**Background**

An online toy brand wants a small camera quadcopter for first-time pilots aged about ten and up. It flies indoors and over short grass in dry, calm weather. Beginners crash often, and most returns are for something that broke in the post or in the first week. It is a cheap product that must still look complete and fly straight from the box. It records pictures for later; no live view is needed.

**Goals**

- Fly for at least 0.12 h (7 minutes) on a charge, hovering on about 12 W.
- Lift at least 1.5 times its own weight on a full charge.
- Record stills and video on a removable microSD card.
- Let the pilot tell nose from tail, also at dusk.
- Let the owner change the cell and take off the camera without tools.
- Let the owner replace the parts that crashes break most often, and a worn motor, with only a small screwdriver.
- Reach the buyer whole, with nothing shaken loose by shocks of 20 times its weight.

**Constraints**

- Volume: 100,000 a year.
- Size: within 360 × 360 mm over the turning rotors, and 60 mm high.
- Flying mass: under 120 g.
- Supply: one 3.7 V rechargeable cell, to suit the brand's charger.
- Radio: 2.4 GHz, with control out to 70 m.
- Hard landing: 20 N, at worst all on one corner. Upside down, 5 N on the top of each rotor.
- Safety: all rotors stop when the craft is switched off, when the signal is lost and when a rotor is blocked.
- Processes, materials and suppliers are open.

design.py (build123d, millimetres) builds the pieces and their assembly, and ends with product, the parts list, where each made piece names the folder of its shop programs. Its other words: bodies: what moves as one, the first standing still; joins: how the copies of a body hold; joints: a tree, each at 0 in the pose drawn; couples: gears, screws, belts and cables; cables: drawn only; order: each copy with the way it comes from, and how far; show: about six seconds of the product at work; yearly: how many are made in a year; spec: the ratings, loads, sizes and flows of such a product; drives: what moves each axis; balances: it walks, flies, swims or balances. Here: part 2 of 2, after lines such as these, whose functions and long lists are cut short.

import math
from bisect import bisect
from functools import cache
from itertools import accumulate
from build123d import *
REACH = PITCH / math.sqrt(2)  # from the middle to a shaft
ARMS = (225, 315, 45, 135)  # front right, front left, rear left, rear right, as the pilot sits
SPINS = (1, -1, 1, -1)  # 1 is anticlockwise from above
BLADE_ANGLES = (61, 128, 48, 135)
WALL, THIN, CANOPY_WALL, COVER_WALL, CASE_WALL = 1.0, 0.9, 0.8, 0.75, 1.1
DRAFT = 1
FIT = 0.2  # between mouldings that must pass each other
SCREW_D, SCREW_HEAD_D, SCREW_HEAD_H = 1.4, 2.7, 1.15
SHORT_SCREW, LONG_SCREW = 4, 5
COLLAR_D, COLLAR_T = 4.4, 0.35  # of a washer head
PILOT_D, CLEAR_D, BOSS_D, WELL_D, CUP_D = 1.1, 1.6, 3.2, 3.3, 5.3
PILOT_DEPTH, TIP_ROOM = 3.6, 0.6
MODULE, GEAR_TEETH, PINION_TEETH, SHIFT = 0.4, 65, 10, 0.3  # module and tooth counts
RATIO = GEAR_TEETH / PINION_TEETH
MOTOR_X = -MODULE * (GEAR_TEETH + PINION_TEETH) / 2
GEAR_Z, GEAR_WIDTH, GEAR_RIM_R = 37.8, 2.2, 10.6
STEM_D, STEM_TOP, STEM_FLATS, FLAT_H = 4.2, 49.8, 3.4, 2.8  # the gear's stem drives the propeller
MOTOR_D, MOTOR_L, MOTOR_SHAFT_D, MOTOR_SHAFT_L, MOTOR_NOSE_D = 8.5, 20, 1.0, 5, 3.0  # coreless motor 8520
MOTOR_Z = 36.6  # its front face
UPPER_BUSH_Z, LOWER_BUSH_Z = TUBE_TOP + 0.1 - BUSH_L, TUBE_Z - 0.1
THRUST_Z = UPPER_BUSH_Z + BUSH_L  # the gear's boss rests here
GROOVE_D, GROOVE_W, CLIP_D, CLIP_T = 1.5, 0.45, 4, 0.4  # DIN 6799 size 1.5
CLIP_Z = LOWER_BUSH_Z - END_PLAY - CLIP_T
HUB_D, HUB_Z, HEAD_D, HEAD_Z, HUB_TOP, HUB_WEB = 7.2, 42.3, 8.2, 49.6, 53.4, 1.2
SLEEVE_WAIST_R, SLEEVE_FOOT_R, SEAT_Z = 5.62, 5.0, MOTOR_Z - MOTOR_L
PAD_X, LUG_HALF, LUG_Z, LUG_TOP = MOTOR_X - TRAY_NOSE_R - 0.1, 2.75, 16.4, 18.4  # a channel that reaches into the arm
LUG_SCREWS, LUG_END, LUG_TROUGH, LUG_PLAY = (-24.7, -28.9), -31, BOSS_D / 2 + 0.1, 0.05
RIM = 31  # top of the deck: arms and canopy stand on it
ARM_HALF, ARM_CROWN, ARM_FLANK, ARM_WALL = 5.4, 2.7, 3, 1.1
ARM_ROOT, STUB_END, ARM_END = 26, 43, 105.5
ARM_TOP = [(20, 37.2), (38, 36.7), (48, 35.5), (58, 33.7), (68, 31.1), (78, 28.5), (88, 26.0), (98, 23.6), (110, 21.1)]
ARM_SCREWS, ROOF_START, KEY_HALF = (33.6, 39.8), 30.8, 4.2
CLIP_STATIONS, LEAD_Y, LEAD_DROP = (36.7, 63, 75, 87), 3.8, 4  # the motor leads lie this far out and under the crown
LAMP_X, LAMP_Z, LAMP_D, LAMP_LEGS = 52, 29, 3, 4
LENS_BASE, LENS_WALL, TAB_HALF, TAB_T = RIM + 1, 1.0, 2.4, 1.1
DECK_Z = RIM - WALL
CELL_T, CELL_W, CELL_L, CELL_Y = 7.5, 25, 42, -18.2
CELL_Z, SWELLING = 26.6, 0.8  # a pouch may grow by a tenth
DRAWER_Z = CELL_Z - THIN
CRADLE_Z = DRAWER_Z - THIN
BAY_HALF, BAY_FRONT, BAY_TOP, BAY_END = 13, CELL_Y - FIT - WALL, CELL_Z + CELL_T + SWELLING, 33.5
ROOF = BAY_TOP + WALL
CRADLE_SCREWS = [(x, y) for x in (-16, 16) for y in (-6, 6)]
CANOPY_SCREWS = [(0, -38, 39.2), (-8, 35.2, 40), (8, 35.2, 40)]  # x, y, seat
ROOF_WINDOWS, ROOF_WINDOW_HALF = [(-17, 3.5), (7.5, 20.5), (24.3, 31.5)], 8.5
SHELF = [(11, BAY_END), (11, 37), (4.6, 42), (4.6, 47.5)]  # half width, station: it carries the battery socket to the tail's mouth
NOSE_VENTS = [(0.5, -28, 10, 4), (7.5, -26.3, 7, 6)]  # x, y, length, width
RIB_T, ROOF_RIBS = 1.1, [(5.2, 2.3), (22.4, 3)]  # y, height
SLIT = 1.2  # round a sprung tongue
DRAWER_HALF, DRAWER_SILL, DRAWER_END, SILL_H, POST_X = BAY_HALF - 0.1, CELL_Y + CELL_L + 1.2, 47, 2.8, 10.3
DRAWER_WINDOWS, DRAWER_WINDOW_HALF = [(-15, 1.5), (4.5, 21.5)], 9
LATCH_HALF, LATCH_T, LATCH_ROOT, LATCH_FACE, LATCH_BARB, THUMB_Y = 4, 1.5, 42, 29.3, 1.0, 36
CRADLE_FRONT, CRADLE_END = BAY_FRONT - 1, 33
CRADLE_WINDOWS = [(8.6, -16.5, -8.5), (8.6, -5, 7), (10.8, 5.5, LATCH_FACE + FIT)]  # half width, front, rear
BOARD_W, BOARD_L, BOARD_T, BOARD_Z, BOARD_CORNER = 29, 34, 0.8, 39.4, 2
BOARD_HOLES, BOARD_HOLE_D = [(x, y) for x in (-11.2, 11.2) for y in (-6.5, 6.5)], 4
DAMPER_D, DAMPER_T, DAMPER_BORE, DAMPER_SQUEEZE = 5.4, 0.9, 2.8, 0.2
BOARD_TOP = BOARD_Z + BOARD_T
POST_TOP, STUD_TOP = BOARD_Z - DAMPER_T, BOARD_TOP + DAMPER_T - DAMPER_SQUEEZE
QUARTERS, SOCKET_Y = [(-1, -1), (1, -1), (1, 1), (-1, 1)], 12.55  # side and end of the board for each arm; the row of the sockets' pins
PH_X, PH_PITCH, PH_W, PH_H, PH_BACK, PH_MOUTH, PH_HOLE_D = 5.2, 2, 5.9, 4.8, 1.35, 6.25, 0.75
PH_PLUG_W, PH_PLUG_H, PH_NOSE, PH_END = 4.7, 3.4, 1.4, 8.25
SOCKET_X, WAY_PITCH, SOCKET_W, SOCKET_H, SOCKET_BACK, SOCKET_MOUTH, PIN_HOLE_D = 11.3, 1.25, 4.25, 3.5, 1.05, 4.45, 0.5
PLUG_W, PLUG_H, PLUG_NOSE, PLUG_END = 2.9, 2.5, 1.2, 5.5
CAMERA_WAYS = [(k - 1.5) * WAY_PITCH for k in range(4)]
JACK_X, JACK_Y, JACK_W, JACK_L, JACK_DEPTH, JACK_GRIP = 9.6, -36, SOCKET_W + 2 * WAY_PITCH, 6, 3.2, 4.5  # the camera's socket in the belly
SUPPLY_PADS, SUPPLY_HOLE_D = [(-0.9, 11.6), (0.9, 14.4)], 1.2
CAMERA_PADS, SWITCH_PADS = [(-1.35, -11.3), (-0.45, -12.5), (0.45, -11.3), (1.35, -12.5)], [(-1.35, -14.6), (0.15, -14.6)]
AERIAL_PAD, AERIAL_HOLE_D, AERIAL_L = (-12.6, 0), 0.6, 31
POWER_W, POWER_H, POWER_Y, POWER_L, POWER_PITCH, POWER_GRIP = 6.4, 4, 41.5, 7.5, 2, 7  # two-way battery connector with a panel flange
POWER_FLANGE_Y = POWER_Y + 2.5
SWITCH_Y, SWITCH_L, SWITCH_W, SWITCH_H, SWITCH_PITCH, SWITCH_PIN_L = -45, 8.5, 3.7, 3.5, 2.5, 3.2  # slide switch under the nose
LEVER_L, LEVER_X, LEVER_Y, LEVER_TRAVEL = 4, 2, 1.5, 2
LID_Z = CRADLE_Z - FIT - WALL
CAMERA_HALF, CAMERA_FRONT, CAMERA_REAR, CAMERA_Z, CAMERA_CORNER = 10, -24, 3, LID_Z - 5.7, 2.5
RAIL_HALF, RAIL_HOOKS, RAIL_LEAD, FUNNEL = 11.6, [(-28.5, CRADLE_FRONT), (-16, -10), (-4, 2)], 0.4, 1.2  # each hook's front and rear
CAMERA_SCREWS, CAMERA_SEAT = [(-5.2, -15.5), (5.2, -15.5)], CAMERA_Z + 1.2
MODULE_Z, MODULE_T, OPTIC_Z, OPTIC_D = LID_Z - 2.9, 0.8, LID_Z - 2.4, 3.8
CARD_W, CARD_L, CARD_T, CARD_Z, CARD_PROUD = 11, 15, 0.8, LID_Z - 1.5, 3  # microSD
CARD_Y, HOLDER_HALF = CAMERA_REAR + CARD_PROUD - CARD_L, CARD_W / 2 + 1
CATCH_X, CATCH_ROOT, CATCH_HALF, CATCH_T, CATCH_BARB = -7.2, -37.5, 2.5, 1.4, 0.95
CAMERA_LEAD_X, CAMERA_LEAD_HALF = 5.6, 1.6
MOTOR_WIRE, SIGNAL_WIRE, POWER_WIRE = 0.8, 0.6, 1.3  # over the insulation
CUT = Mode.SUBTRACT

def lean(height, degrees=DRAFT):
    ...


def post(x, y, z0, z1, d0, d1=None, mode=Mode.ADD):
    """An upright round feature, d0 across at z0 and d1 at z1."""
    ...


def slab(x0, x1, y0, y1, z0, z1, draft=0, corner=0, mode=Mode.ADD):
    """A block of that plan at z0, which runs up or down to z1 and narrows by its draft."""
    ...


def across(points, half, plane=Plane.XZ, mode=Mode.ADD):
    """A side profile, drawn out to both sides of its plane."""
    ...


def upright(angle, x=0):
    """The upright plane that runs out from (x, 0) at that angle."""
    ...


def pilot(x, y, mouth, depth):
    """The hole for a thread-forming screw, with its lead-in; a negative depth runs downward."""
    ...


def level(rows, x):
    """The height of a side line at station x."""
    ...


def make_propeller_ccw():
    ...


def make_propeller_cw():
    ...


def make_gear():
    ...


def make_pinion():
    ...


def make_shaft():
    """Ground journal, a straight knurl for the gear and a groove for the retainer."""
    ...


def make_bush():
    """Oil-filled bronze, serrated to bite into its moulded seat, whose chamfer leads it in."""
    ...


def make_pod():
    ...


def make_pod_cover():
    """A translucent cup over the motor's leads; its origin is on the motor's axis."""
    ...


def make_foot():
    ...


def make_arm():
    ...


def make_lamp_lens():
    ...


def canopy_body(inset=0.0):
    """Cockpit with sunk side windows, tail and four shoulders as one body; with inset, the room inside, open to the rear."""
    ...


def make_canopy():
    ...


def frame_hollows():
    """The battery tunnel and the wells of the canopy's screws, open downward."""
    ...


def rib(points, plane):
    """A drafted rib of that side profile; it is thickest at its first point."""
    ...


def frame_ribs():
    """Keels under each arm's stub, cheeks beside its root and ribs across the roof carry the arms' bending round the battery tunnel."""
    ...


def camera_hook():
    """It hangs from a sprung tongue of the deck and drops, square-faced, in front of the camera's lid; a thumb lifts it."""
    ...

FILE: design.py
def make_centre_frame():
    outline = canopy_body().faces().sort_by(Axis.Z)[0].outer_wire()
    hollows, ribs, side = frame_hollows(), frame_ribs(), BAY_HALF + FIT + WALL
    hook, tongue = camera_hook(), CAMERA_FRONT - CATCH_ROOT
    with BuildPart() as frame:
        with BuildSketch(Plane.XY.offset(DECK_Z)):
            add(Face(outline.translate((0, 0, -RIM))))
            with PolarLocations(0, len(ARMS), ARMS[0]):
                Rectangle(STUB_END, 2 * ARM_HALF, align=(Align.MIN, Align.CENTER))
            with Locations((0, BAY_END)):
                Rectangle(2 * side + 6.6, 30, align=(Align.CENTER, Align.MIN), mode=CUT)
            for x, y, length, width in NOSE_VENTS:
                with Locations((x, y)):
                    RectangleRounded(width, length, 1.5, mode=CUT)
            with Locations((JACK_X, JACK_Y)):
                Rectangle(SOCKET_H + 0.1, JACK_W + 0.1, mode=CUT)
            with Locations((0, SWITCH_Y)):
                RectangleRounded(LEVER_X + LEVER_TRAVEL + 1, LEVER_Y + 1, 0.5, mode=CUT)
            with Locations((CATCH_X, CATCH_ROOT)):
                RectangleRounded(2 * (CATCH_HALF + SLIT), tongue + SLIT, 0.5, align=(Align.CENTER, Align.MIN), mode=CUT)
                Rectangle(2 * CATCH_HALF, tongue, align=(Align.CENTER, Align.MIN))
            with PolarLocations(0, len(ARMS), ARMS[0]):
                with Locations(*((x, 0) for x in ARM_SCREWS)):
                    Circle(CLEAR_D / 2, mode=CUT)
        extrude(amount=WALL, dir=(0, 0, 1))
        slab(-side, side, BAY_FRONT - FIT - WALL, BAY_END, RIM, ROOF, draft=DRAFT)
        with BuildSketch(Plane.XY.offset(BAY_TOP)):
            Polygon((SHELF[0][0], BAY_END - 1), *SHELF[1:], *((-x, y) for x, y in SHELF[:0:-1]), (-SHELF[0][0], BAY_END - 1), align=None)
        extrude(amount=WALL)
        add(ribs)
        add(hook)
        across([(CATCH_ROOT - 2.4, RIM), (CAMERA_FRONT, RIM), (CAMERA_FRONT, DECK_Z + CATCH_T), (CATCH_ROOT - 1, DECK_Z + CATCH_T)], CATCH_HALF, Plane.YZ.offset(CATCH_X))
        slab(CATCH_X - CATCH_HALF - SLIT, 0, CATCH_ROOT - RIB_T, CATCH_ROOT, RIM, RIM + 2.5, draft=0.6)  # ties the tongue's root to the screw cup
        # the switch's pocket
        half_l, half_w = SWITCH_L / 2 + 0.1, SWITCH_W / 2 + 0.1
        slab(-half_l - THIN, half_l + THIN, SWITCH_Y - half_w - THIN, SWITCH_Y + half_w + THIN, RIM, RIM + 2, corner=0.5)
        slab(-half_l, half_l, SWITCH_Y - half_w, SWITCH_Y + half_w, RIM, RIM + 2, draft=-4, mode=CUT)
        for x, y, seat in CANOPY_SCREWS:
            foot = RIM if y < BAY_FRONT else ROOF
            post(x, y, foot, seat, CUP_D + 2 * lean(seat - foot), CUP_D)
            post(x, y, seat - WALL, seat, CLEAR_D, mode=CUT)
        add(hollows, mode=CUT)
        for y0, y1 in ROOF_WINDOWS:
            slab(-ROOF_WINDOW_HALF, ROOF_WINDOW_HALF, y0, y1, BAY_TOP, ROOF, corner=2, mode=CUT)
        slab(0.4 - POWER_W / 2, POWER_W / 2 - 0.4, BAY_END + 0.5, POWER_Y - 0.5, BAY_TOP, ROOF, corner=1.5, mode=CUT)
        # a key between the skirts of each arm
        for angle in ARMS:
            across([(ARM_ROOT + 0.5, RIM), (ARM_ROOT + 1.7, RIM), (ARM_ROOT + 1.6, RIM + 1.2), (ARM_ROOT + 0.6, RIM + 1.2)], KEY_HALF - FIT, upright(angle))
        for x, y in BOARD_HOLES:
            post(x, y, ROOF, POST_TOP, COLLAR_D + 0.1, COLLAR_D)
            # the screw seats on a stud, which sets the damper's squeeze
            post(x, y, POST_TOP, STUD_TOP - 0.3, DAMPER_BORE + 0.06, DAMPER_BORE)
            post(x, y, STUD_TOP - 0.3, STUD_TOP, DAMPER_BORE, DAMPER_BORE - 0.3)
            pilot(x, y, STUD_TOP, -SHORT_SCREW - TIP_ROOM)  # blind, to keep the screw off the cell
        for x, y in CRADLE_SCREWS:
            top = DECK_Z + PILOT_DEPTH
            post(x, y, RIM, top, BOSS_D - 0.1, BOSS_D - 0.25)
            slab(math.copysign(side - 0.5, x), x, y - 0.9, y + 0.9, RIM, top, draft=DRAFT)
            pilot(x, y, DECK_Z, top - DECK_Z)
        # lugs that take the battery socket's flange and so the pull on its leads
        for way in (-1, 1):
            for y0, y1 in ((BAY_END - 1, POWER_FLANGE_Y - 0.65), (POWER_FLANGE_Y + 0.65, SHELF[-1][1] - 0.3)):
                slab(way * (POWER_W / 2 + 0.15), way * (POWER_W / 2 + 0.15 + THIN), y0, y1, ROOF, ROOF + 2.6)
    return frame.part


@cache
def cradle_hollows():
    """The way for the cell's drawer and the windows over the camera's hooks, open upward."""
    with BuildPart() as hollows:
        slab(-BAY_HALF - FIT, BAY_HALF + FIT, CRADLE_FRONT - 25, CRADLE_END + 25, DECK_Z, DRAWER_Z, draft=DRAFT)
        across([(CRADLE_END - 0.7, DRAWER_Z), (CRADLE_END, DRAWER_Z - 0.4), (CRADLE_END, DRAWER_Z)], BAY_HALF, Plane.YZ)  # lead-in
        for front, rear in RAIL_HOOKS:
            ramp, drop = (3, FUNNEL) if front < CRADLE_FRONT else (1.2, RAIL_LEAD)
            for way in (-1, 1):
                inner, outer = CAMERA_HALF + 0.3, RAIL_HALF + FIT
                across([(front, DRAWER_Z), (front, LID_Z - drop), (front + ramp, LID_Z), (rear, LID_Z), (rear, DRAWER_Z)], (outer - inner) / 2, Plane.YZ.offset(way * (inner + outer) / 2))
    return hollows.part


def make_battery_cradle():
    """Two ledges for the drawer, a bar behind which its latch drops, and guides for the camera's rails underneath."""
    hollows, side = cradle_hollows(), BAY_HALF + FIT + THIN
    inner, guide, stop, low = CAMERA_HALF + 0.3, RAIL_HALF + FIT, CAMERA_REAR + 2 * FIT, LID_Z - THIN
    with BuildPart() as cradle:
        slab(-side, side, CRADLE_FRONT, CRADLE_END, DECK_Z, CRADLE_Z, draft=DRAFT)
        with BuildSketch(Plane.XY.offset(DECK_Z - WALL)):
            for y in sorted({y for _, y in CRADLE_SCREWS}):
                with Locations((0, y)):
                    SlotCenterToCenter(2 * CRADLE_SCREWS[-1][0], BOSS_D + 1)
            with Locations(*CRADLE_SCREWS):
                Circle(CLEAR_D / 2, mode=CUT)
        extrude(amount=WALL)
        mouth, throat = RAIL_HOOKS[0]
        for way in (-1, 1):
            # the first hook is a funnel ahead of the catch, so the rails are in before the catch bears on them
            across([(mouth, DRAWER_Z), (mouth, low - FUNNEL), (mouth + 3, low), (throat, low), (throat, DRAWER_Z)], (guide + THIN - inner) / 2, Plane.YZ.offset(way * (guide + THIN + inner) / 2))
            slab(way * guide, way * (guide + THIN), throat, stop + THIN, DRAWER_Z, low)
            for front, rear in RAIL_HOOKS[1:]:
                slab(way * inner, way * guide, front, rear, LID_Z, low)
            slab(way * CRADLE_WINDOWS[1][0], way * guide, stop, stop + THIN, CRADLE_Z, LID_Z)  # end stop, beside the card
        add(hollows, mode=CUT)
        for half, front, rear in CRADLE_WINDOWS:
            slab(-half, half, front, rear, CRADLE_Z, DRAWER_Z, corner=1.5, mode=CUT)
    return cradle.part


def make_cell_drawer():
    """The cell is taped to it. A thumb presses the pad under the tongue, which lifts the barb off the cradle's bar, and draws it out by the lip."""
    front, top, tip = CELL_Y - FIT - WALL, BAY_TOP - FIT, LATCH_FACE - 2.4
    cheek = [(DRAWER_SILL, CELL_Z), (DRAWER_END, CELL_Z), (DRAWER_END - 0.1, CELL_Z + 2), (THUMB_Y + 3, CELL_Z + 3), (BAY_END - 2, top), (DRAWER_SILL + 0.15, top)]
    cheeks = [rib(cheek, upright(90).offset(way * (DRAWER_HALF - RIB_T / 2))) for way in (-1, 1)]
    with BuildPart() as drawer:
        with BuildSketch(Plane.XY.offset(DRAWER_Z)):
            corners = [(DRAWER_HALF - 1, front), (DRAWER_HALF, front + 3), (DRAWER_HALF, DRAWER_END)]
            Polygon(*corners, *((-x, y) for x, y in corners[::-1]), align=None)
        extrude(amount=THIN)
        for y0, y1 in DRAWER_WINDOWS:
            slab(-DRAWER_WINDOW_HALF, DRAWER_WINDOW_HALF, y0, y1, DRAWER_Z, CELL_Z, corner=2, mode=CUT)
        slab(-POST_X, POST_X, DRAWER_SILL + THIN, LATCH_ROOT, DRAWER_Z, CELL_Z, corner=1, mode=CUT)
        # sills and corner posts box the cell in; the posts and cheeks run under the frame's roof
        add(cheeks)
        for y, half in ((front, DRAWER_HALF - 1), (DRAWER_SILL - FIT, DRAWER_HALF - 0.3)):
            slab(-half, half, y, y + WALL, CELL_Z, CELL_Z + SILL_H, draft=0.6)
            for way in (-1, 1):
                slab(way * (half - 2.2), way * half, y, y + WALL, CELL_Z, top, draft=0.6)
            across([(y, top - 0.7), (y + 0.7, top), (y, top)], BAY_HALF, Plane.YZ, mode=CUT)  # lead-in
        # cross bar with its lip, and the tongue with its barb and pad
        slab(-DRAWER_HALF + 0.5, DRAWER_HALF - 0.5, LATCH_ROOT, DRAWER_END, DRAWER_Z, DRAWER_Z + LATCH_T)
        slab(-POST_X, POST_X, DRAWER_END - WALL, DRAWER_END, DRAWER_Z, DRAWER_Z - 2.5, draft=DRAFT)
        slab(-LATCH_HALF, LATCH_HALF, tip, LATCH_ROOT, DRAWER_Z, DRAWER_Z + LATCH_T)
        across([(tip, DRAWER_Z), (LATCH_FACE - 0.5, DRAWER_Z - LATCH_BARB), (LATCH_FACE, DRAWER_Z - LATCH_BARB), (LATCH_FACE, DRAWER_Z)], LATCH_HALF, Plane.YZ)
        slab(-LATCH_HALF, LATCH_HALF, THUMB_Y - 0.6, THUMB_Y + 0.6, DRAWER_Z, DRAWER_Z - 2, draft=3)
    return drawer.part


@cache
def camera_hollows():
    """The room in the camera's case with the notches for lens, leads and card, open upward."""
    inner, board = CAMERA_HALF - CASE_WALL, MODULE_Z + MODULE_T
    with BuildPart() as hollows:
        slab(-inner, inner, CAMERA_FRONT + CASE_WALL, CAMERA_REAR - CASE_WALL, LID_Z, CAMERA_Z + CASE_WALL, draft=DRAFT, corner=CAMERA_CORNER - CASE_WALL)
        slab(-HOLDER_HALF - FIT, HOLDER_HALF + FIT, CAMERA_REAR - 2 * CASE_WALL, CAMERA_REAR + 1, LID_Z, board - 0.1)
        slab(CAMERA_LEAD_X - CAMERA_LEAD_HALF, CAMERA_LEAD_X + CAMERA_LEAD_HALF, CAMERA_FRONT - 1, CAMERA_FRONT + 2 * CASE_WALL, LID_Z, board)
        with BuildSketch(Plane.XZ.offset(-CAMERA_FRONT - 2 * CASE_WALL)):
            with Locations((0, OPTIC_Z)):
                Circle(OPTIC_D / 2 + FIT)
                Rectangle(OPTIC_D + 2 * FIT, LID_Z - OPTIC_Z, align=(Align.CENTER, Align.MIN))
        extrude(amount=3 * CASE_WALL)
    return hollows.part


def make_camera_case():
    hollows, floor = camera_hollows(), CAMERA_Z + CASE_WALL
    with BuildPart() as case:
        slab(-CAMERA_HALF, CAMERA_HALF, CAMERA_FRONT, CAMERA_REAR, LID_Z, CAMERA_Z, draft=DRAFT, corner=CAMERA_CORNER)
        fillet(case.faces().sort_by(Axis.Z)[0].edges(), CASE_WALL)
        add(hollows, mode=CUT)
        for x, y in CAMERA_SCREWS:
            post(x, y, floor, CAMERA_SEAT + CASE_WALL, CUP_D)
            post(x, y, CAMERA_Z, CAMERA_SEAT, WELL_D, mode=CUT)
            post(x, y, CAMERA_SEAT, CAMERA_SEAT + CASE_WALL, CLEAR_D, mode=CUT)
        for y in (CAMERA_FRONT + 3.5, CAMERA_REAR - 5):  # ribs under the module
            for way in (-1, 1):
                slab(way * (CAMERA_HALF - 3.5), way * (CAMERA_HALF - 0.6), y - 0.6, y + 0.6, floor, MODULE_Z, draft=DRAFT)
    return case.part


def make_camera_lid():
    board, rail = MODULE_Z + MODULE_T, RAIL_HALF - CAMERA_HALF
    with BuildPart() as lid:
        slab(-RAIL_HALF, RAIL_HALF, CAMERA_FRONT, CAMERA_REAR, LID_Z, LID_Z + WALL, corner=1)
        for way in (-1, 1):  # the rails' lead-in
            across([(CAMERA_REAR - 0.5, LID_Z), (CAMERA_REAR, LID_Z), (CAMERA_REAR, LID_Z + RAIL_LEAD)], rail, Plane.YZ.offset(way * RAIL_HALF), mode=CUT)
        for x, y in CAMERA_SCREWS:
            post(x, y, board, LID_Z, BOSS_D + 1)  # holds the module down
            post(x, y, CAMERA_SEAT + CASE_WALL, board, BOSS_D)
            pilot(x, y, CAMERA_SEAT + CASE_WALL, SHORT_SCREW - CASE_WALL + TIP_ROOM)
        half = CAMERA_LEAD_HALF - FIT
        slab(CAMERA_LEAD_X - half, CAMERA_LEAD_X + half, CAMERA_FRONT, CAMERA_FRONT + 1.2, LID_Z, board + SIGNAL_WIRE)  # grips the leads in their notch
    return lid.part


def make_board_damper():
    """A grommet that stays in the board's hole and slips over a stud of the frame."""
    high = 2 * DAMPER_T + BOARD_T
    with BuildPart() as damper:
        post(0, 0, 0, high, DAMPER_D)
        chamfer(damper.edges().filter_by(GeomType.CIRCLE), 0.3)
        with BuildSketch(Plane.XY.offset(DAMPER_T)):
            Circle(DAMPER_D)
            Circle(BOARD_HOLE_D / 2, mode=CUT)
        extrude(amount=BOARD_T, mode=CUT)
        post(0, 0, 0, high, DAMPER_BORE, mode=CUT)
    return damper.part


def pin_holes(x, pitch):
    """The two pins of each arm's socket."""
    return [(side * x + way * pitch / 2, end * SOCKET_Y) for side, end in QUARTERS for way in (-1, 1)]


def make_flight_board():
    with BuildPart() as board:
        with BuildSketch():
            RectangleRounded(BOARD_W, BOARD_L, BOARD_CORNER)
            for spots, d in ((BOARD_HOLES, BOARD_HOLE_D), (SUPPLY_PADS, SUPPLY_HOLE_D), ([AERIAL_PAD], AERIAL_HOLE_D),
                             (pin_holes(PH_X, PH_PITCH), PH_HOLE_D), (pin_holes(SOCKET_X, WAY_PITCH) + CAMERA_PADS + SWITCH_PADS, PIN_HOLE_D)):
                with Locations(*spots):
                    Circle(d / 2, mode=CUT)
        extrude(amount=BOARD_T)
    return board.part


# ---------------------------------------------------------------- bought parts
def screw(length):
    with BuildPart() as part:
        post(0, 0, 0, SCREW_HEAD_H, SCREW_HEAD_D)
        fillet(part.edges().sort_by(Axis.Z)[-1], 0.5)
        post(0, 0, 0.8 * SCREW_D - length, 0, SCREW_D)
        post(0, 0, -length, 0.8 * SCREW_D - length, 0.3, SCREW_D)
        for angle in (0, 90):
            across([(-0.75, SCREW_HEAD_H), (0.75, SCREW_HEAD_H), (0.2, 0.3), (-0.2, 0.3)], 0.17, upright(angle), mode=CUT)
    return part.part


def make_short_screw():
    return screw(SHORT_SCREW)


def make_long_screw():
    return screw(LONG_SCREW)


def make_washer_screw():
    plain = screw(SHORT_SCREW)
    with BuildPart() as part:
        post(0, 0, 0, COLLAR_T, COLLAR_D)
        add(plain)
    return part.part


def make_retaining_clip():
    with BuildPart() as clip:
        with BuildSketch():
            Circle(CLIP_D / 2)
            Circle(GROOVE_D / 2, mode=CUT)
            Rectangle(CLIP_D, 1.28, align=(Align.MAX, Align.CENTER), mode=CUT)
        extrude(amount=CLIP_T)
    return clip.part


def make_motor_can():
    with BuildPart() as can:
        post(0, 0, -MOTOR_L, 0, MOTOR_D)
        fillet(can.edges().group_by(Axis.Z)[-1], 0.4)
        post(0, 0, 0, 0.5, MOTOR_NOSE_D)
        post(0, 0, -MOTOR_L, 0.4 - MOTOR_L, MOTOR_D - 1, mode=CUT)
        post(0, 0, 2 - MOTOR_L, 0.5, MOTOR_SHAFT_D + 0.06, mode=CUT)
    return can.part


def make_motor_shaft():
    with BuildPart() as shaft:
        post(0, 0, 3 - MOTOR_L, MOTOR_SHAFT_L, MOTOR_SHAFT_D)
        chamfer(shaft.edges().group_by(Axis.Z)[-1], 0.1)
    return shaft.part


def make_lamp():
    with BuildPart() as lamp:
        post(0, 0, 1, 5.2, LAMP_D)
        fillet(lamp.edges().sort_by(Axis.Z)[-1], LAMP_D / 2 - 0.15)
        post(0, 0, 0, 1, LAMP_D + 0.8)
        for way in (-1, 1):
            slab(-0.25, 0.25, way * 1.0, way * 1.5, 0, -LAMP_LEGS)
    return lamp.part


def make_cell():
    with BuildPart() as cell:
        slab(-CELL_W / 2, CELL_W / 2, 0, CELL_L, 0, CELL_T)
        fillet(cell.edges().filter_by(Axis.Y), 1.8)
    return cell.part


def header(width, high, back, mouth, plug_w, plug_h, nose, pitch, pin_d, pin_l):
    """A two-way socket whose mouth looks to +y; a keyway in its roof lets the plug in one way up."""
    with BuildPart() as socket:
        slab(-width / 2, width / 2, -back, mouth, 0, high)
        slab(-plug_w / 2, plug_w / 2, nose, mouth, (high - plug_h) / 2, (high + plug_h) / 2, mode=CUT)
        slab(-0.6, 0.6, nose, mouth, high / 2, high, mode=CUT)
        for way in (-1, 1):
            post(way * pitch / 2, 0, -pin_l, 0, pin_d)
    return socket.part


def housing(width, high, mouth, plug_w, plug_h, nose, end):
    """The plug for that socket, with its key and its gripping flange."""
    with BuildPart() as plug:
        slab(-plug_w / 2 - 0.02, plug_w / 2 + 0.02, nose, end, (high - plug_h) / 2, (high + plug_h) / 2)
        slab(-0.5, 0.5, nose + 0.5, end, high / 2, high - FIT)
        slab(-width / 2, width / 2, mouth + 0.3, end, (high - plug_h) / 2, (high + plug_h) / 2)
    return plug.part


def make_motor_socket():
    return header(PH_W, PH_H, PH_BACK, PH_MOUTH, PH_PLUG_W, PH_PLUG_H, PH_NOSE, PH_PITCH, 0.65, 3.4)


def make_motor_plug():
    return housing(PH_W, PH_H, PH_MOUTH, PH_PLUG_W, PH_PLUG_H, PH_NOSE, PH_END)


def make_board_socket():
    return header(SOCKET_W, SOCKET_H, SOCKET_BACK, SOCKET_MOUTH, PLUG_W, PLUG_H, PLUG_NOSE, WAY_PITCH, 0.4, 2.2)


def make_lead_plug():
    return housing(SOCKET_W, SOCKET_H, SOCKET_MOUTH, PLUG_W, PLUG_H, PLUG_NOSE, PLUG_END)


def camera_nose(mode, grip=0.0):
    """The polarised nose of the camera's plug: two corners are cut."""
    x, y = PLUG_H / 2, JACK_W / 2 - 0.65 + grip
    with BuildSketch() as section:
        Polygon((-x, -y), (x - 0.6, -y), (x, 0.6 - y), (x, y - 0.6), (x - 0.6, y), (-x, y), align=None)
    extrude(section.sketch, JACK_DEPTH, mode=mode)


def make_camera_socket():
    """Its mouth looks down from z = 0, and its ears lie on the deck."""
    with BuildPart() as socket:
        slab(-SOCKET_H / 2, SOCKET_H / 2, -JACK_W / 2, JACK_W / 2, 0, JACK_L)
        slab(-SOCKET_H / 2, SOCKET_H / 2, -JACK_W / 2 - 1.2, JACK_W / 2 + 1.2, WALL, WALL + 0.8)
        camera_nose(CUT)
    return socket.part


def make_camera_plug():
    with BuildPart() as plug:
        slab(-SOCKET_H / 2, SOCKET_H / 2, -JACK_W / 2, JACK_W / 2, -JACK_GRIP, 0, corner=0.5)
        camera_nose(Mode.ADD, grip=0.02)
    return plug.part


def make_switch_body():
    with BuildPart() as body:
        slab(0.2 - SWITCH_L / 2, SWITCH_L / 2 - 0.2, 0.2 - SWITCH_W / 2, SWITCH_W / 2 - 0.2, 0, SWITCH_H)
        slab(-SWITCH_L / 2, SWITCH_L / 2, -SWITCH_W / 2, SWITCH_W / 2, 0.8, SWITCH_H)  # steel frame
        half_l, half_w = (LEVER_X + LEVER_TRAVEL) / 2 + 0.1, LEVER_Y / 2 + 0.1
        slab(-half_l, half_l, -half_w, half_w, SWITCH_H - 1, SWITCH_H, mode=CUT)
        for x in (-SWITCH_PITCH, 0, SWITCH_PITCH):
            slab(x - 0.3, x + 0.3, -0.2, 0.2, -SWITCH_PIN_L, 0)
    return body.part


def make_switch_lever():
    """Drawn at off."""
    with BuildPart() as lever:
        slab(-(LEVER_TRAVEL + LEVER_X) / 2, (LEVER_X - LEVER_TRAVEL) / 2, -LEVER_Y / 2, LEVER_Y / 2, SWITCH_H - 0.95, SWITCH_H + LEVER_L)
    return lever.part


def power_nose(mode, grip=0.0):
    """The polarised nose of the battery plug: two corners are cut."""
    half, low, high = POWER_W / 2 - 0.6 + grip, 0.6, POWER_H - 0.6
    across([(-half, low), (half, low), (half, high - 0.9), (half - 0.9, high), (0.9 - half, high), (-half, high - 0.9)], 2, Plane.XZ.offset(2 - POWER_L), mode=mode)


def make_battery_socket():
    with BuildPart() as socket:
        slab(-POWER_W / 2, POWER_W / 2, 0, POWER_L, 0, POWER_H)
        slab(-POWER_W / 2 - WALL, POWER_W / 2 + WALL, POWER_FLANGE_Y - POWER_Y - 0.5, POWER_FLANGE_Y - POWER_Y + 0.5, 0, POWER_H - 1)
        power_nose(CUT)
    return socket.part


def make_battery_plug():
    with BuildPart() as plug:
        slab(-POWER_W / 2, POWER_W / 2, POWER_L, POWER_L + POWER_GRIP, 0, POWER_H, corner=0.5)
        power_nose(Mode.ADD, grip=0.02)
    return plug.part


def make_camera_module():
    half, front, rear, top = CAMERA_HALF - 1.4, CAMERA_FRONT + 1.3, CAMERA_REAR - 1.3, MODULE_Z + MODULE_T
    with BuildPart() as module:
        slab(-half, half, front, rear, MODULE_Z, top, corner=1.2)
        slab(-2.1, 2.1, front, front + 4, OPTIC_Z - 2.1, OPTIC_Z + 2.1)  # sensor and lens holder
        with BuildSketch(Plane.XZ.offset(-front)):
            with Locations((0, OPTIC_Z)):
                Circle(OPTIC_D / 2)
        extrude(amount=front - CAMERA_FRONT + 0.4)
        with BuildSketch(Plane.XZ.offset(0.4 - CAMERA_FRONT)):
            with Locations((0, OPTIC_Z)):
                Circle(1)
        extrude(amount=-0.6, taper=35, mode=CUT)
        slab(-3.5, 3.5, -11, -4, MODULE_Z, MODULE_Z - 1)  # recorder chip
        slab(-HOLDER_HALF, HOLDER_HALF, CARD_Y - 2.8, CAMERA_REAR, top, CARD_Z + CARD_T + 0.4)  # push-push socket: pressed 1 mm further, it throws the card out by 3
        slab(0.02 - CARD_W / 2, CARD_W / 2 - 0.02, CARD_Y, CAMERA_REAR, CARD_Z, CARD_Z + CARD_T, mode=CUT)
        for x, y in CAMERA_SCREWS:
            post(x, y, MODULE_Z, top, BOSS_D + FIT, mode=CUT)
    return module.part


def make_memory_card():
    with BuildPart() as card:
        with BuildSketch():
            Polygon((-CARD_W / 2, 0), (CARD_W / 2 - 1.3, 0), (CARD_W / 2 - 1.3, 5), (CARD_W / 2, 6.3), (CARD_W / 2, CARD_L), (-CARD_W / 2, CARD_L), align=None)
        extrude(amount=CARD_T)
    return card.part


# ---------------------------------------------------------------- places
ARM_PLACES = [Rot(0, 0, angle) for angle in ARMS]
POD_PLACES = [place * Pos(REACH, 0, 0) for place in ARM_PLACES]
MOTOR_PLACES = [place * Pos(MOTOR_X, 0, 0) for place in POD_PLACES]
ROTOR_PLACES = [place * Rot(0, 0, blade_angle - angle) for place, angle, blade_angle in zip(POD_PLACES, ARMS, BLADE_ANGLES)]
PINION_PLACES = [place * Rot(0, 0, 180 / PINION_TEETH - RATIO * (blade_angle - angle - 180)) for place, angle, blade_angle in zip(MOTOR_PLACES, ARMS, BLADE_ANGLES)]
PH_PLACES, SOCKET_PLACES = ([Pos(side * x, end * SOCKET_Y, BOARD_TOP) * Rot(0, 0, 90 - 90 * end) for side, end in QUARTERS] for x in (PH_X, SOCKET_X))
SWITCH_PLACE = Pos(0, SWITCH_Y, RIM + SWITCH_H) * Rot(0, 180, 0)
JACK_PLACE = Pos(JACK_X, JACK_Y, DECK_Z)
LAMP_PLACE = Pos(LAMP_X, 0, LAMP_Z) * Rot(0, 90, 0)
FLIP = Rot(180, 0, 0)


# ---------------------------------------------------------------- leads
def lead(d, colour, corners):
    """A wire along straight runs, bent at each corner to a little over three diameters."""
    corners = [Vector(*corner) for corner in corners]
    ways = [(b - a).normalized() for a, b in zip(corners, corners[1:])]
    through = [(corners[0], ways[0])]
    for corner, come, go in zip(corners[1:], ways, ways[1:]):
        half_turn, radius = math.radians(come.get_angle(go)) / 2, 3.5 * d
        if half_turn < 0.15:
            through.append((corner, (come + go).normalized()))
            continue
        reach, inward = radius * math.tan(half_turn), (go - come).normalized()
        through += [(corner - come * reach, come), (corner + inward * radius * (1 / math.cos(half_turn) - 1), (come + go).normalized()), (corner + go * reach, go)]
    through.append((corners[-1], ways[-1]))
    return {"d": d, "finish": f"{colour} plastic", "through": [["frame", [round(v, 3) for v in point], [round(v, 3) for v in way]] for point, way in through]}


def arm_leads(quarter, spin):
    """Two motor leads and two lamp leads, from their plugs down the inside of one arm. Plus is way 1 of each plug."""
    x_side, y_side = quarter
    motor_x, bend_z = REACH + MOTOR_X, SEAT_Z - 4.6
    motor_y, motor_z, lamp_y, lamp_z = SOCKET_Y + PH_END, BOARD_TOP + PH_H / 2, SOCKET_Y + PLUG_END, BOARD_TOP + SOCKET_H / 2

    def on_arm(x, y, z):
        return (x - y) / math.sqrt(2), (x + y) / math.sqrt(2), z

    def to_motor(side, out, over):
        x = PH_X - side * PH_PITCH / 2
        stations = sorted((*CLIP_STATIONS, ROOF_START + 1.2, STUB_END + 2, LAMP_X + 2, motor_x - 12))
        clipped = [(station, side * (LEAD_Y - (0 if station in CLIP_STATIONS else 0.12)), level(ARM_TOP, station) - LEAD_DROP) for station in stations]
        down = [(motor_x - 6, side * 3.4, LUG_TOP + 0.4), (motor_x - 6, side * 3.3, LUG_Z - 1), (motor_x - 5.8, side * 2.5, bend_z), (motor_x, side * MOTOR_D / 5, bend_z), (motor_x, side * MOTOR_D / 5, SEAT_Z + 0.4)]
        return [(x, motor_y, motor_z), (x, motor_y + out, motor_z), *(on_arm(*p) for p in (*over, *clipped, *down))]

    def to_lamp(side, out, over):
        x, beside = SOCKET_X - side * WAY_PITCH / 2, side * (BOSS_D + SIGNAL_WIRE + 0.2) / 2
        run = [over, (ROOF_START, beside, RIM + 3.4), (STUB_END, beside, RIM + 2.6), (LAMP_X - LAMP_LEGS - 1.3, side * 1.25, LAMP_Z), (LAMP_X - LAMP_LEGS, side * 1.25, LAMP_Z)]
        return [(x, lamp_y, lamp_z), (x, lamp_y + out, lamp_z), *(on_arm(*p) for p in run)]

    motor_colours, lamp_colours = (("red", "blue") if spin > 0 else ("white", "black"))[::-x_side * y_side], ("red", "black")[::-x_side * y_side]
    runs = [(MOTOR_WIRE, motor_colours[0], to_motor(1, 3, [(26.4, 7.1, 40), (29, 2.5, 34)])), (MOTOR_WIRE, motor_colours[1], to_motor(-1, 4.3, [(26.6, 3.1, 41.1), (29.5, -1.9, 35.2)])),
            (SIGNAL_WIRE, lamp_colours[0], to_lamp(1, 1.8, (29.6, 2.5, 35.5))), (SIGNAL_WIRE, lamp_colours[1], to_lamp(-1, 1.4, (24.9, 4.7, 40.7)))]
    for d, colour, corners in runs:
        yield lead(d, colour, [(x_side * x, y_side * y, z) for x, y, z in corners])


def body_leads():
    power_z, power_end = ROOF + POWER_H / 2, POWER_Y + POWER_L + POWER_GRIP
    module_z, jack_top, plug_end = MODULE_Z + MODULE_T + SIGNAL_WIRE / 2, DECK_Z + JACK_L, DECK_Z - JACK_GRIP
    for k, ((pad_x, pad_y), way, colour) in enumerate(zip(CAMERA_PADS, CAMERA_WAYS, ("red", "black", "yellow", "white"))):
        x, y, over, under = CAMERA_LEAD_X + 0.6 * way, JACK_Y + way, jack_top + 4.4 - 0.7 * k, plug_end - 3.3 + 0.25 * k
        yield lead(SIGNAL_WIRE, colour, [(pad_x, pad_y, BOARD_Z), (pad_x, pad_y, BOARD_TOP + 4), (pad_x, -27, BOARD_TOP + 4), (JACK_X, y, over), (JACK_X, y, jack_top)])
        yield lead(SIGNAL_WIRE, colour, [(x, CAMERA_FRONT + 3.5, module_z), (x, CAMERA_FRONT - 3, module_z), (JACK_X, y, under), (JACK_X, y, plug_end)])
    for k, (pad_x, pad_y) in enumerate(SWITCH_PADS):
        pin_x, pin_z, past_x = (k - 1) * SWITCH_PITCH, RIM + SWITCH_H + SWITCH_PIN_L - 0.6 - k, -CUP_D / 2 - 1
        yield lead(SIGNAL_WIRE, "red", [(pad_x, pad_y, BOARD_Z), (pad_x, pad_y, BOARD_TOP + 2.6), (pad_x, -22, BOARD_TOP + 2.6), (past_x, -33, pin_z), (past_x, -41, pin_z), (pin_x, SWITCH_Y + 0.2, pin_z)])
    for (x, y), colour in zip(SUPPLY_PADS, ("black", "red")):
        pole, tab = math.copysign(POWER_PITCH / 2, x), CELL_W / 2 - 4 + math.copysign(1, x)
        yield lead(POWER_WIRE, colour, [(x, y, BOARD_Z), (x, y, BOARD_TOP + 4.4), (x, BOARD_L / 2 + 5, BOARD_TOP + 4.4), (pole, POWER_Y - 5, power_z), (pole, POWER_Y, power_z)])
        yield lead(POWER_WIRE, colour, [(tab, CELL_Y + CELL_L, CELL_Z + CELL_T / 2), (tab, power_end + 4.5, CELL_Z + CELL_T / 2), (pole, power_end + 4.5, power_z), (pole, power_end, power_z)])
    x, y = AERIAL_PAD
    yield lead(0.5, "white", [(x, y, BOARD_Z), (x, y, BOARD_TOP + 3.4), (-5.5, y - 6, BOARD_TOP + 6.2), (-5.5, y + 9 - AERIAL_L, BOARD_TOP + 5.8)])


if __name__ == "__main__":
    arm, pod, cover, lens, foot, lamp = make_arm(), make_pod(), make_pod_cover(), make_lamp_lens(), make_foot(), make_lamp()
    gear, pinion, shaft, bush, clip = make_gear(), make_pinion(), make_shaft(), make_bush(), make_retaining_clip()
    can, motor_shaft, ccw, cw = make_motor_can(), make_motor_shaft(), make_propeller_ccw(), make_propeller_cw()
    short, long, damper, socket, plug = make_short_screw(), make_long_screw(), make_board_damper(), make_board_socket(), make_lead_plug()
    washer_screw, motor_socket, motor_plug = make_washer_screw(), make_motor_socket(), make_motor_plug()
    assembly = Compound(children=[
        Location() * make_centre_frame(),  # Centre frame-1
        Location() * make_canopy(),  # Canopy-1
        *[place * arm for place in ARM_PLACES],  # Arm
        *[place * pod for place in POD_PLACES],  # Pod
        *[place * cover for place in MOTOR_PLACES[:2]],  # Front pod cover
        *[place * cover for place in MOTOR_PLACES[2:]],  # Rear pod cover
        *[place * foot for place in MOTOR_PLACES],  # Foot
        *[place * lens for place in ARM_PLACES[:2]],  # Front lamp lens
        *[place * lens for place in ARM_PLACES[2:]],  # Rear lamp lens
        *[place * LAMP_PLACE * lamp for place in ARM_PLACES],  # Lamp
        *[place * Pos(0, 0, MOTOR_Z) * can for place in MOTOR_PLACES[0::2]],  # Motor can CW
        *[place * Pos(0, 0, MOTOR_Z) * can for place in MOTOR_PLACES[1::2]],  # Motor can CCW
        *[place * Pos(0, 0, MOTOR_Z) * motor_shaft for place in MOTOR_PLACES[0::2]],  # Motor shaft CW
        *[place * Pos(0, 0, MOTOR_Z) * motor_shaft for place in MOTOR_PLACES[1::2]],  # Motor shaft CCW
        *[place * pinion for place in PINION_PLACES],  # Pinion
        *[place * gear for place in ROTOR_PLACES],  # Gear
        *[place * shaft for place in ROTOR_PLACES],  # Propeller shaft
        *[place * Pos(0, 0, z) * bush for z in (UPPER_BUSH_Z, LOWER_BUSH_Z) for place in POD_PLACES],  # Bush
        *[place * Pos(0, 0, CLIP_Z) * clip for place in POD_PLACES],  # Retaining clip
        ROTOR_PLACES[0] * ccw,  # Green propeller CCW-1
        ROTOR_PLACES[1] * cw,  # Green propeller CW-1
        ROTOR_PLACES[2] * ccw,  # Black propeller CCW-1
        ROTOR_PLACES[3] * cw,  # Black propeller CW-1
        *[place * Pos(0, 0, STEM_TOP + HUB_WEB) * long for place in ROTOR_PLACES],  # Long screw
        *[place * Pos(ARM_SCREWS[1], 0, DECK_Z - TAB_T) * FLIP * long for place in ARM_PLACES],  # Long screw
        *[place * Pos(x, 0, LUG_Z) * FLIP * long for x in LUG_SCREWS for place in POD_PLACES],  # Long screw
        *[Pos(x, y, STUD_TOP) * washer_screw for x, y in BOARD_HOLES],  # Washer screw
        *[place * Pos(ARM_SCREWS[0], 0, DECK_Z) * FLIP * short for place in ARM_PLACES],  # Short screw
        *[Pos(x, y, DECK_Z - WALL) * FLIP * short for x, y in CRADLE_SCREWS],  # Short screw

        *[Pos(x, y, seat - WALL) * FLIP * short for x, y, seat in CANOPY_SCREWS],  # Short screw
        *[Pos(x, y, CAMERA_SEAT) * FLIP * short for x, y in CAMERA_SCREWS],  # Short screw
        Pos(0, 0, BOARD_Z) * make_flight_board(),  # Flight board-1
        *[Pos(x, y, POST_TOP) * damper for x, y in BOARD_HOLES],  # Board damper
        *[place * motor_socket for place in PH_PLACES],  # Motor socket
        *[place * motor_plug for place in PH_PLACES],  # Motor plug
        *[place * socket for place in SOCKET_PLACES],  # Board socket
        *[place * plug for place in SOCKET_PLACES],  # Lead plug
        Pos(0, POWER_Y, ROOF) * make_battery_socket(),  # Battery socket-1
        Pos(0, POWER_Y, ROOF) * make_battery_plug(),  # Battery plug-1
        Location() * make_battery_cradle(),  # Battery cradle-1
        SWITCH_PLACE * make_switch_body(),  # Switch body-1
        SWITCH_PLACE * make_switch_lever(),  # Switch lever-1
        JACK_PLACE * make_camera_socket(),  # Camera socket-1
        JACK_PLACE * make_camera_plug(),  # Camera plug-1
        Location() * make_cell_drawer(),  # Cell drawer-1
        Pos(0, CELL_Y, CELL_Z) * make_cell(),  # Cell-1
        Location() * make_camera_case(),  # Camera case-1
        Location() * make_camera_lid(),  # Camera lid-1
        Location() * make_camera_module(),  # Camera module-1
        Pos(0, CARD_Y, CARD_Z) * make_memory_card(),  # Memory card-1
    ])


# ---------------------------------------------------------------- the product
CORNERS = ("front right", "front left", "rear left", "rear right")
NUMBERS = (1, 2, 3, 4)
PROPELLERS = ("Green propeller CCW-1", "Green propeller CW-1", "Black propeller CCW-1", "Black propeller CW-1")
COVERS, LENSES = ([f"{end} {piece}-{k}" for end in ("Front", "Rear") for k in (1, 2)] for piece in ("pod cover", "lamp lens"))
GREEN, BLADE_GREEN, BLACK, TINT = "#6fc52b plastic", "#45b32e plastic", "#2b2b2e plastic", "#2fb52f clear plastic"
# The gears reverse the turn, so an anticlockwise rotor takes a clockwise motor.
MOTORS = {hand: f"coreless motor 8.5 x 20, shaft 1, 3.7 V, 46000 rpm, {turn} seen on its shaft, {leads} leads"
          for hand, turn, leads in (("CW", "clockwise", "red and blue"), ("CCW", "anticlockwise", "white and black"))}
CANS, SHAFTS = ([f"Motor {part} {'CW' if spin > 0 else 'CCW'}-{k // 2 + 1}" for k, spin in enumerate(SPINS)] for part in ("can", "shaft"))
SWITCH = "slide switch SPDT, 8.5 x 3.7, 2 mm travel, lever 4"  # 0.5 A
ABOVE, BELOW, BEHIND, AHEAD = [0, 0, 1], [0, 0, -1], [0, 1, 0], [0, -1, 0]


def made(folder, material, finish):
    return {"folder": folder, "material": material, "finish": finish}


def bought(name, material, finish, grams):
    return {"bought": name, "material": material, "finish": finish, "grams": grams}


def put(copies, way=None, travel=15):
    return {"put": [copies] if isinstance(copies, str) else copies, **({"from": way, "travel": travel} if way else {})}


def copies(piece, first, last):
    return [f"{piece}-{k}" for k in range(first, last + 1)]


def arm_steps(k):
    """One rotor drive is built in its pod, and the pod is screwed to its arm. The motor's plug goes ahead of it, down the bore and out of the slot."""
    outward = list(ARM_PLACES[k - 1].x_axis.direction)
    return [
        {"group": f"motor {k}", "steps": [put([CANS[k - 1], SHAFTS[k - 1]]), put(f"Pinion-{k}", ABOVE, 8)]},
        {"group": f"gear {k}", "steps": [put(f"Gear-{k}"), put(f"Propeller shaft-{k}", BELOW, 10)]},
        {"group": f"drive {k}", "steps": [put(f"Pod-{k}"), put(f"Bush-{k}", ABOVE, 8), put(f"Bush-{k + 4}", BELOW, 25), put(f"@motor {k}", ABOVE, 30), put(f"@gear {k}", ABOVE, 25),
                                          put(f"Retaining clip-{k}", outward, 20)]},
        {"group": f"arm {k}", "steps": [put(f"@drive {k}"), put(f"Arm-{k}", ABOVE, 35), put([f"Long screw-{k + 8}", f"Long screw-{k + 12}"], BELOW, 25), put(f"Lamp-{k}", BELOW, 30), put(COVERS[k - 1], BELOW, 20), put(f"Foot-{k}", BELOW, 8)]},
    ]


def spin_up(turns, seconds):
    return {"move": {f"{corner} rotor": 360 * n * spin for corner, n, spin in zip(CORNERS, turns, SPINS)}, "seconds": seconds, "steady": True}


product = {
    "name": "Toy camera quadcopter, 32 cm",
    "yearly": 100000,
    "pieces": {
        "Centre frame": made("centre_frame", "PA6-GF30", BLACK),
        "Canopy": made("canopy", "PP", GREEN),
        "Arm": made("arm", "PA6-GF30", BLACK),
        "Pod": made("pod", "ABS", BLACK),
        "Front pod cover": made("pod_cover", "PP", TINT),
        "Rear pod cover": made("pod_cover", "PP", "clear"),
        "Front lamp lens": made("lamp_lens", "PC", TINT),
        "Rear lamp lens": made("lamp_lens", "PC", "clear"),
        "Foot": made("foot", "rubber EPDM", "dark grey rubber"),
        "Gear": made("gear", "acetal (POM)", "white plastic"),
        "Pinion": made("pinion", "PA6", "grey plastic"),
        "Propeller shaft": made("propeller_shaft", "stainless steel 420", "steel"),
        "Bush": made("bush", "sintered bronze", "bronze"),
        "Green propeller CCW": made("propeller_ccw", "PP", BLADE_GREEN),
        "Green propeller CW": made("propeller_cw", "PP", BLADE_GREEN),
        "Black propeller CCW": made("propeller_ccw", "PP", BLACK),
        "Black propeller CW": made("propeller_cw", "PP", BLACK),
        "Flight board": made("flight_board", "FR4", "green"),
        "Board damper": made("board_damper", "silicone", "white rubber"),
        "Battery cradle": made("battery_cradle", "ABS", BLACK),
        "Cell drawer": made("cell_drawer", "ABS", BLACK),
        "Camera case": made("camera_case", "ABS", BLACK),
        "Camera lid": made("camera_lid", "ABS", BLACK),
        **{f"Motor can {hand}": bought(motor, "steel, nickel plated", "nickel", 5.47) for hand, motor in MOTORS.items()},
        **{f"Motor shaft {hand}": bought(motor, "stainless steel", "steel", 0.18) for hand, motor in MOTORS.items()},
        "Cell": bought("lithium polymer pouch cell 752540, 3.7 V, 600 mAh, 25C, with protection board and thermistor", "foil pouch, lithium polymer", "silver foil", 16),
        "Camera module": bought("camera module 0.3 megapixel with lens, recorder and push-push microSD socket, 3.7 V 0.5 W", "circuit board", "black plastic", 2.2),
        "Memory card": bought("microSD card 1 GB", "plastic", "black plastic", 0.25),
        "Motor socket": bought("socket 2.0 mm, 2 ways, right angle, 2 A a way (JST S2B-PH-K)", "nylon", "white plastic", 0.14),
        "Motor plug": bought("keyed plug 2.0 mm, 2 ways, 2 A a way (JST PHR-2)", "nylon", "white plastic", 0.1),
        "Board socket": bought("socket 1.25 mm, 2 ways, right angle, 1 A a way (PicoBlade 53048-0210)", "nylon", "white plastic", 0.07),
        "Lead plug": bought("keyed plug 1.25 mm, 2 ways, 1 A a way (PicoBlade 51021-0200)", "nylon", "white plastic", 0.03),
        "Camera socket": bought("polarised panel socket 1.25 mm, 4 ways, 1 A a way", "nylon", "white plastic", 0.14),
        "Camera plug": bought("polarised plug 1.25 mm, 4 ways, 1 A a way, with grip", "nylon", "white plastic", 0.14),
        "Switch body": bought(SWITCH, "zinc steel", "zinc steel", 0.24),
        "Switch lever": bought(SWITCH, "pom", "black plastic", 0.04),
        "Battery socket": bought("polarised battery socket 2.0 mm, 2 ways, 9 A", "nylon", "red plastic", 0.3),
        "Battery plug": bought("polarised battery plug 2.0 mm, 2 ways, 9 A", "nylon", "red plastic", 0.25),
        "Lamp": {"bought": "LED 3"},
        "Retaining clip": {"bought": "DIN6799 1.5"},
        "Short screw": {"bought": f"TAPPING {SCREW_D}x{SHORT_SCREW}"},
        "Long screw": {"bought": f"TAPPING {SCREW_D}x{LONG_SCREW}"},
        "Washer screw": {**bought(f"washer-head tapping screw {SCREW_D} x {SHORT_SCREW}", "zinc steel", "zinc steel", 0.11),
                         "threads": [{"male": True, "d": SCREW_D, "pitch": -0.63, "from": [0, 0, 0], "to": [0, 0, -SHORT_SCREW]}]},
    },
    "bodies": {
        "frame": ["Centre frame-1"],
        **{f"{corner} rotor": [f"Gear-{k}", f"Propeller shaft-{k}", f"Retaining clip-{k}", propeller, f"Long screw-{k}"] for k, corner, propeller in zip(NUMBERS, CORNERS, PROPELLERS)},
        **{f"{corner} motor": [SHAFTS[k - 1], f"Pinion-{k}"] for k, corner in zip(NUMBERS, CORNERS)},
        "switch": ["Switch lever-1"],
    },
    "joins": [
        # the feet are stretched over their spigots
        *(join for k in NUMBERS for join in (
            [f"Pinion-{k}", SHAFTS[k - 1], "press"], [f"Propeller shaft-{k}", f"Gear-{k}", "press"], [CANS[k - 1], f"Pod-{k}", "press"],
            [f"Bush-{k}", f"Pod-{k}", "press"], [f"Bush-{k + 4}", f"Pod-{k}", "press"], [f"Foot-{k}", f"Pod-{k}", "press"],
            [COVERS[k - 1], f"Pod-{k}", "snap"], [f"Retaining clip-{k}", f"Propeller shaft-{k}", "snap"], [f"Lamp-{k}", f"Arm-{k}", "glue"])),
        *([f"{socket_piece}-{k}", "Flight board-1", "solder"] for socket_piece in ("Motor socket", "Board socket") for k in NUMBERS),
        *([f"Board damper-{k}", "Flight board-1", "snap"] for k in NUMBERS),
        # plugs are pushed in by hand and held by their contacts' friction, the card by its socket's latch
        *([f"{plug_piece}-{k}", f"{socket_piece}-{k}", "press"] for plug_piece, socket_piece in (("Motor plug", "Motor socket"), ("Lead plug", "Board socket")) for k in NUMBERS),
        ["Battery plug-1", "Battery socket-1", "press"], ["Camera plug-1", "Camera socket-1", "press"], ["Memory card-1", "Camera module-1", "press"],
        ["Camera socket-1", "Centre frame-1", "glue"], ["Cell-1", "Cell drawer-1", "glue"],  # the cell by double-sided tape
        ["Cell drawer-1", "Battery cradle-1", "snap"], ["Camera lid-1", "Centre frame-1", "snap"],
    ],
    "joints": [
        *({"name": f"{corner} rotor", "type": "hinge", "on": "frame", "moves": f"{corner} rotor", "at": list((place * Pos(0, 0, GEAR_Z)).position), "axis": ABOVE} for corner, place in zip(CORNERS, POD_PLACES)),
        *({"name": f"{corner} motor", "type": "hinge", "on": "frame", "moves": f"{corner} motor", "at": list((place * Pos(0, 0, MOTOR_Z)).position), "axis": ABOVE} for corner, place in zip(CORNERS, MOTOR_PLACES)),
        {"name": "switch", "type": "slide", "on": "frame", "moves": "switch", "at": [0, SWITCH_Y, RIM], "axis": [-1, 0, 0], "range": [0, LEVER_TRAVEL]},
    ],
    "couples": [{"follows": f"{corner} motor", "drive": f"{corner} rotor", "ratio": -RATIO, "between": [f"Pinion-{k}", f"Gear-{k}"]} for k, corner in zip(NUMBERS, CORNERS)],
    # 0.77 mN m an ampere, less 0.12 A idle, through 6.5 : 1 at 85 %: 3.6 mN m at 1 A and 7 mN m at 1.8 A.
    # Hover takes 4,000 rpm and 2.7 mN m; a full cell gives 5,600 rpm and 50 g of thrust a rotor.
    "drives": [{"joint": f"{corner} rotor", "by": [CANS[k - 1], SHAFTS[k - 1]], "rated": 0.0036, "peak": 0.007, "speed": 33600, "brake": False} for k, corner in zip(NUMBERS, CORNERS)],
    "balances": True,
    # Cell rail, 3.7 V, 3.3 A in hover and 7.5 A at full throttle: cell with its protection board, 22 AWG leads, battery plug and socket at the tail's mouth, 22 AWG leads, board pads J6.
    #   Motors 1 to 4, 1.8 A each at full throttle: low-side transistors Q1 to Q4 with flyback diodes and 10 milliohm shunts, 2 A sockets J1 to J4, 28 AWG down each arm.
    #     A motor at rest is 0.7 ohm and would draw over 5 A. The controller reads each shunt, and shortens the pulses to hold 1.8 A as a rotor runs up;
    #     a rotor that takes 1.8 A at under 60 % pulse for 0.3 s is blocked, and all four are cut until the throttle is closed.
    #   Lamps 1 to 4, 7 to 16 mA each, by colour: transistor Q5 and a resistor each, sockets J11 to J14, 32 AWG down each arm.
    # Switched rail, 3.7 V, 0.2 A: pads J8, two wires and the 0.5 A slide switch under the nose. At off the controller is dead, and resistors hold Q1 to Q5 shut.
    #   Camera, 0.15 A: pads J5 (supply, ground, still trigger, video trigger), four wires to the socket in the belly. Its plug is pulled before the camera is slid off.
    #   Logic rail, 3.0 V, 40 mA, from regulator U4: controller U1, six-axis sensor U2 and 2.4 GHz radio U3 with its wire aerial, whose far end is open.
    # There is no brake or encoder. The switch or the battery plug stops all drives, and so does the firmware at low throttle or on loss of signal.
    "cables": [*(wire for quarter, spin in zip(QUARTERS, SPINS) for wire in arm_leads(quarter, spin)), *body_leads()],
    "order": [
        *(step for k in NUMBERS for step in arm_steps(k)),
        {"group": "board", "steps": [put("Flight board-1"), put(copies("Motor socket", 1, 4), ABOVE, 6), put(copies("Board socket", 1, 4), ABOVE, 6), put(copies("Board damper", 1, 4), ABOVE, 6)]},
        {"group": "pack", "steps": [put("Cell drawer-1"), put("Cell-1", ABOVE, 12)]},
        {"group": "camera", "steps": [put("Camera case-1"), put("Camera module-1", ABOVE, 10), put("Camera lid-1", ABOVE, 8), put(copies("Short screw", 12, 13), BELOW, 8), put("Memory card-1", BEHIND, 18)]},
        put("Centre frame-1"),
        *(put(f"@arm {k}", ABOVE, 45) for k in NUMBERS),
        put(copies("Short screw", 1, 4), BELOW), put(LENSES, BELOW), put(copies("Long screw", 5, 8), BELOW),
        put("@board", ABOVE), put(copies("Washer screw", 1, 4), ABOVE),
        put(["Lead plug-1", "Lead plug-2"], AHEAD, 6), put(["Lead plug-3", "Lead plug-4"], BEHIND, 6), put(["Motor plug-1", "Motor plug-2"], AHEAD, 7), put(["Motor plug-3", "Motor plug-4"], BEHIND, 7),
        put("Battery socket-1", ABOVE), put("Camera socket-1", ABOVE), put(["Switch body-1", "Switch lever-1"], ABOVE),
        put("Battery cradle-1", BELOW), put(copies("Short screw", 5, 8), BELOW),
        put("Canopy-1", ABOVE, 30), put(copies("Short screw", 9, 11), BELOW, 20),
        put("@camera", AHEAD, 65), put("Camera plug-1", BELOW, 6), put("@pack", BEHIND, 75), put("Battery plug-1", BEHIND, 6),
        put(list(PROPELLERS), ABOVE), put(copies("Long screw", 1, 4), ABOVE, 10),
    ],
    "show": [{"move": {"switch": LEVER_TRAVEL}, "seconds": 0.3}, {"light": True, "seconds": 0.4}, spin_up((1, 1, 1, 1), 1.5), spin_up((5, 5, 5, 5), 2), spin_up((11, 9, 11, 9), 2)],
    "spec": {
        "grams": 105,
        "size": [None, None, 55], "volts": 3.7, "watts": 12, "run_hours": 0.12,
        "loads": [{"on": "Centre frame-1", "newtons": 20, "way": BELOW, "at": [0, 0, ROOF]},  # a hard landing, 20 times the weight
                  {"on": "Pod-1", "newtons": 5, "way": BELOW, "at": list((POD_PLACES[0] * Pos(0, 0, THRUST_Z)).position)}],  # a hub's share of it, upside down
    },
}
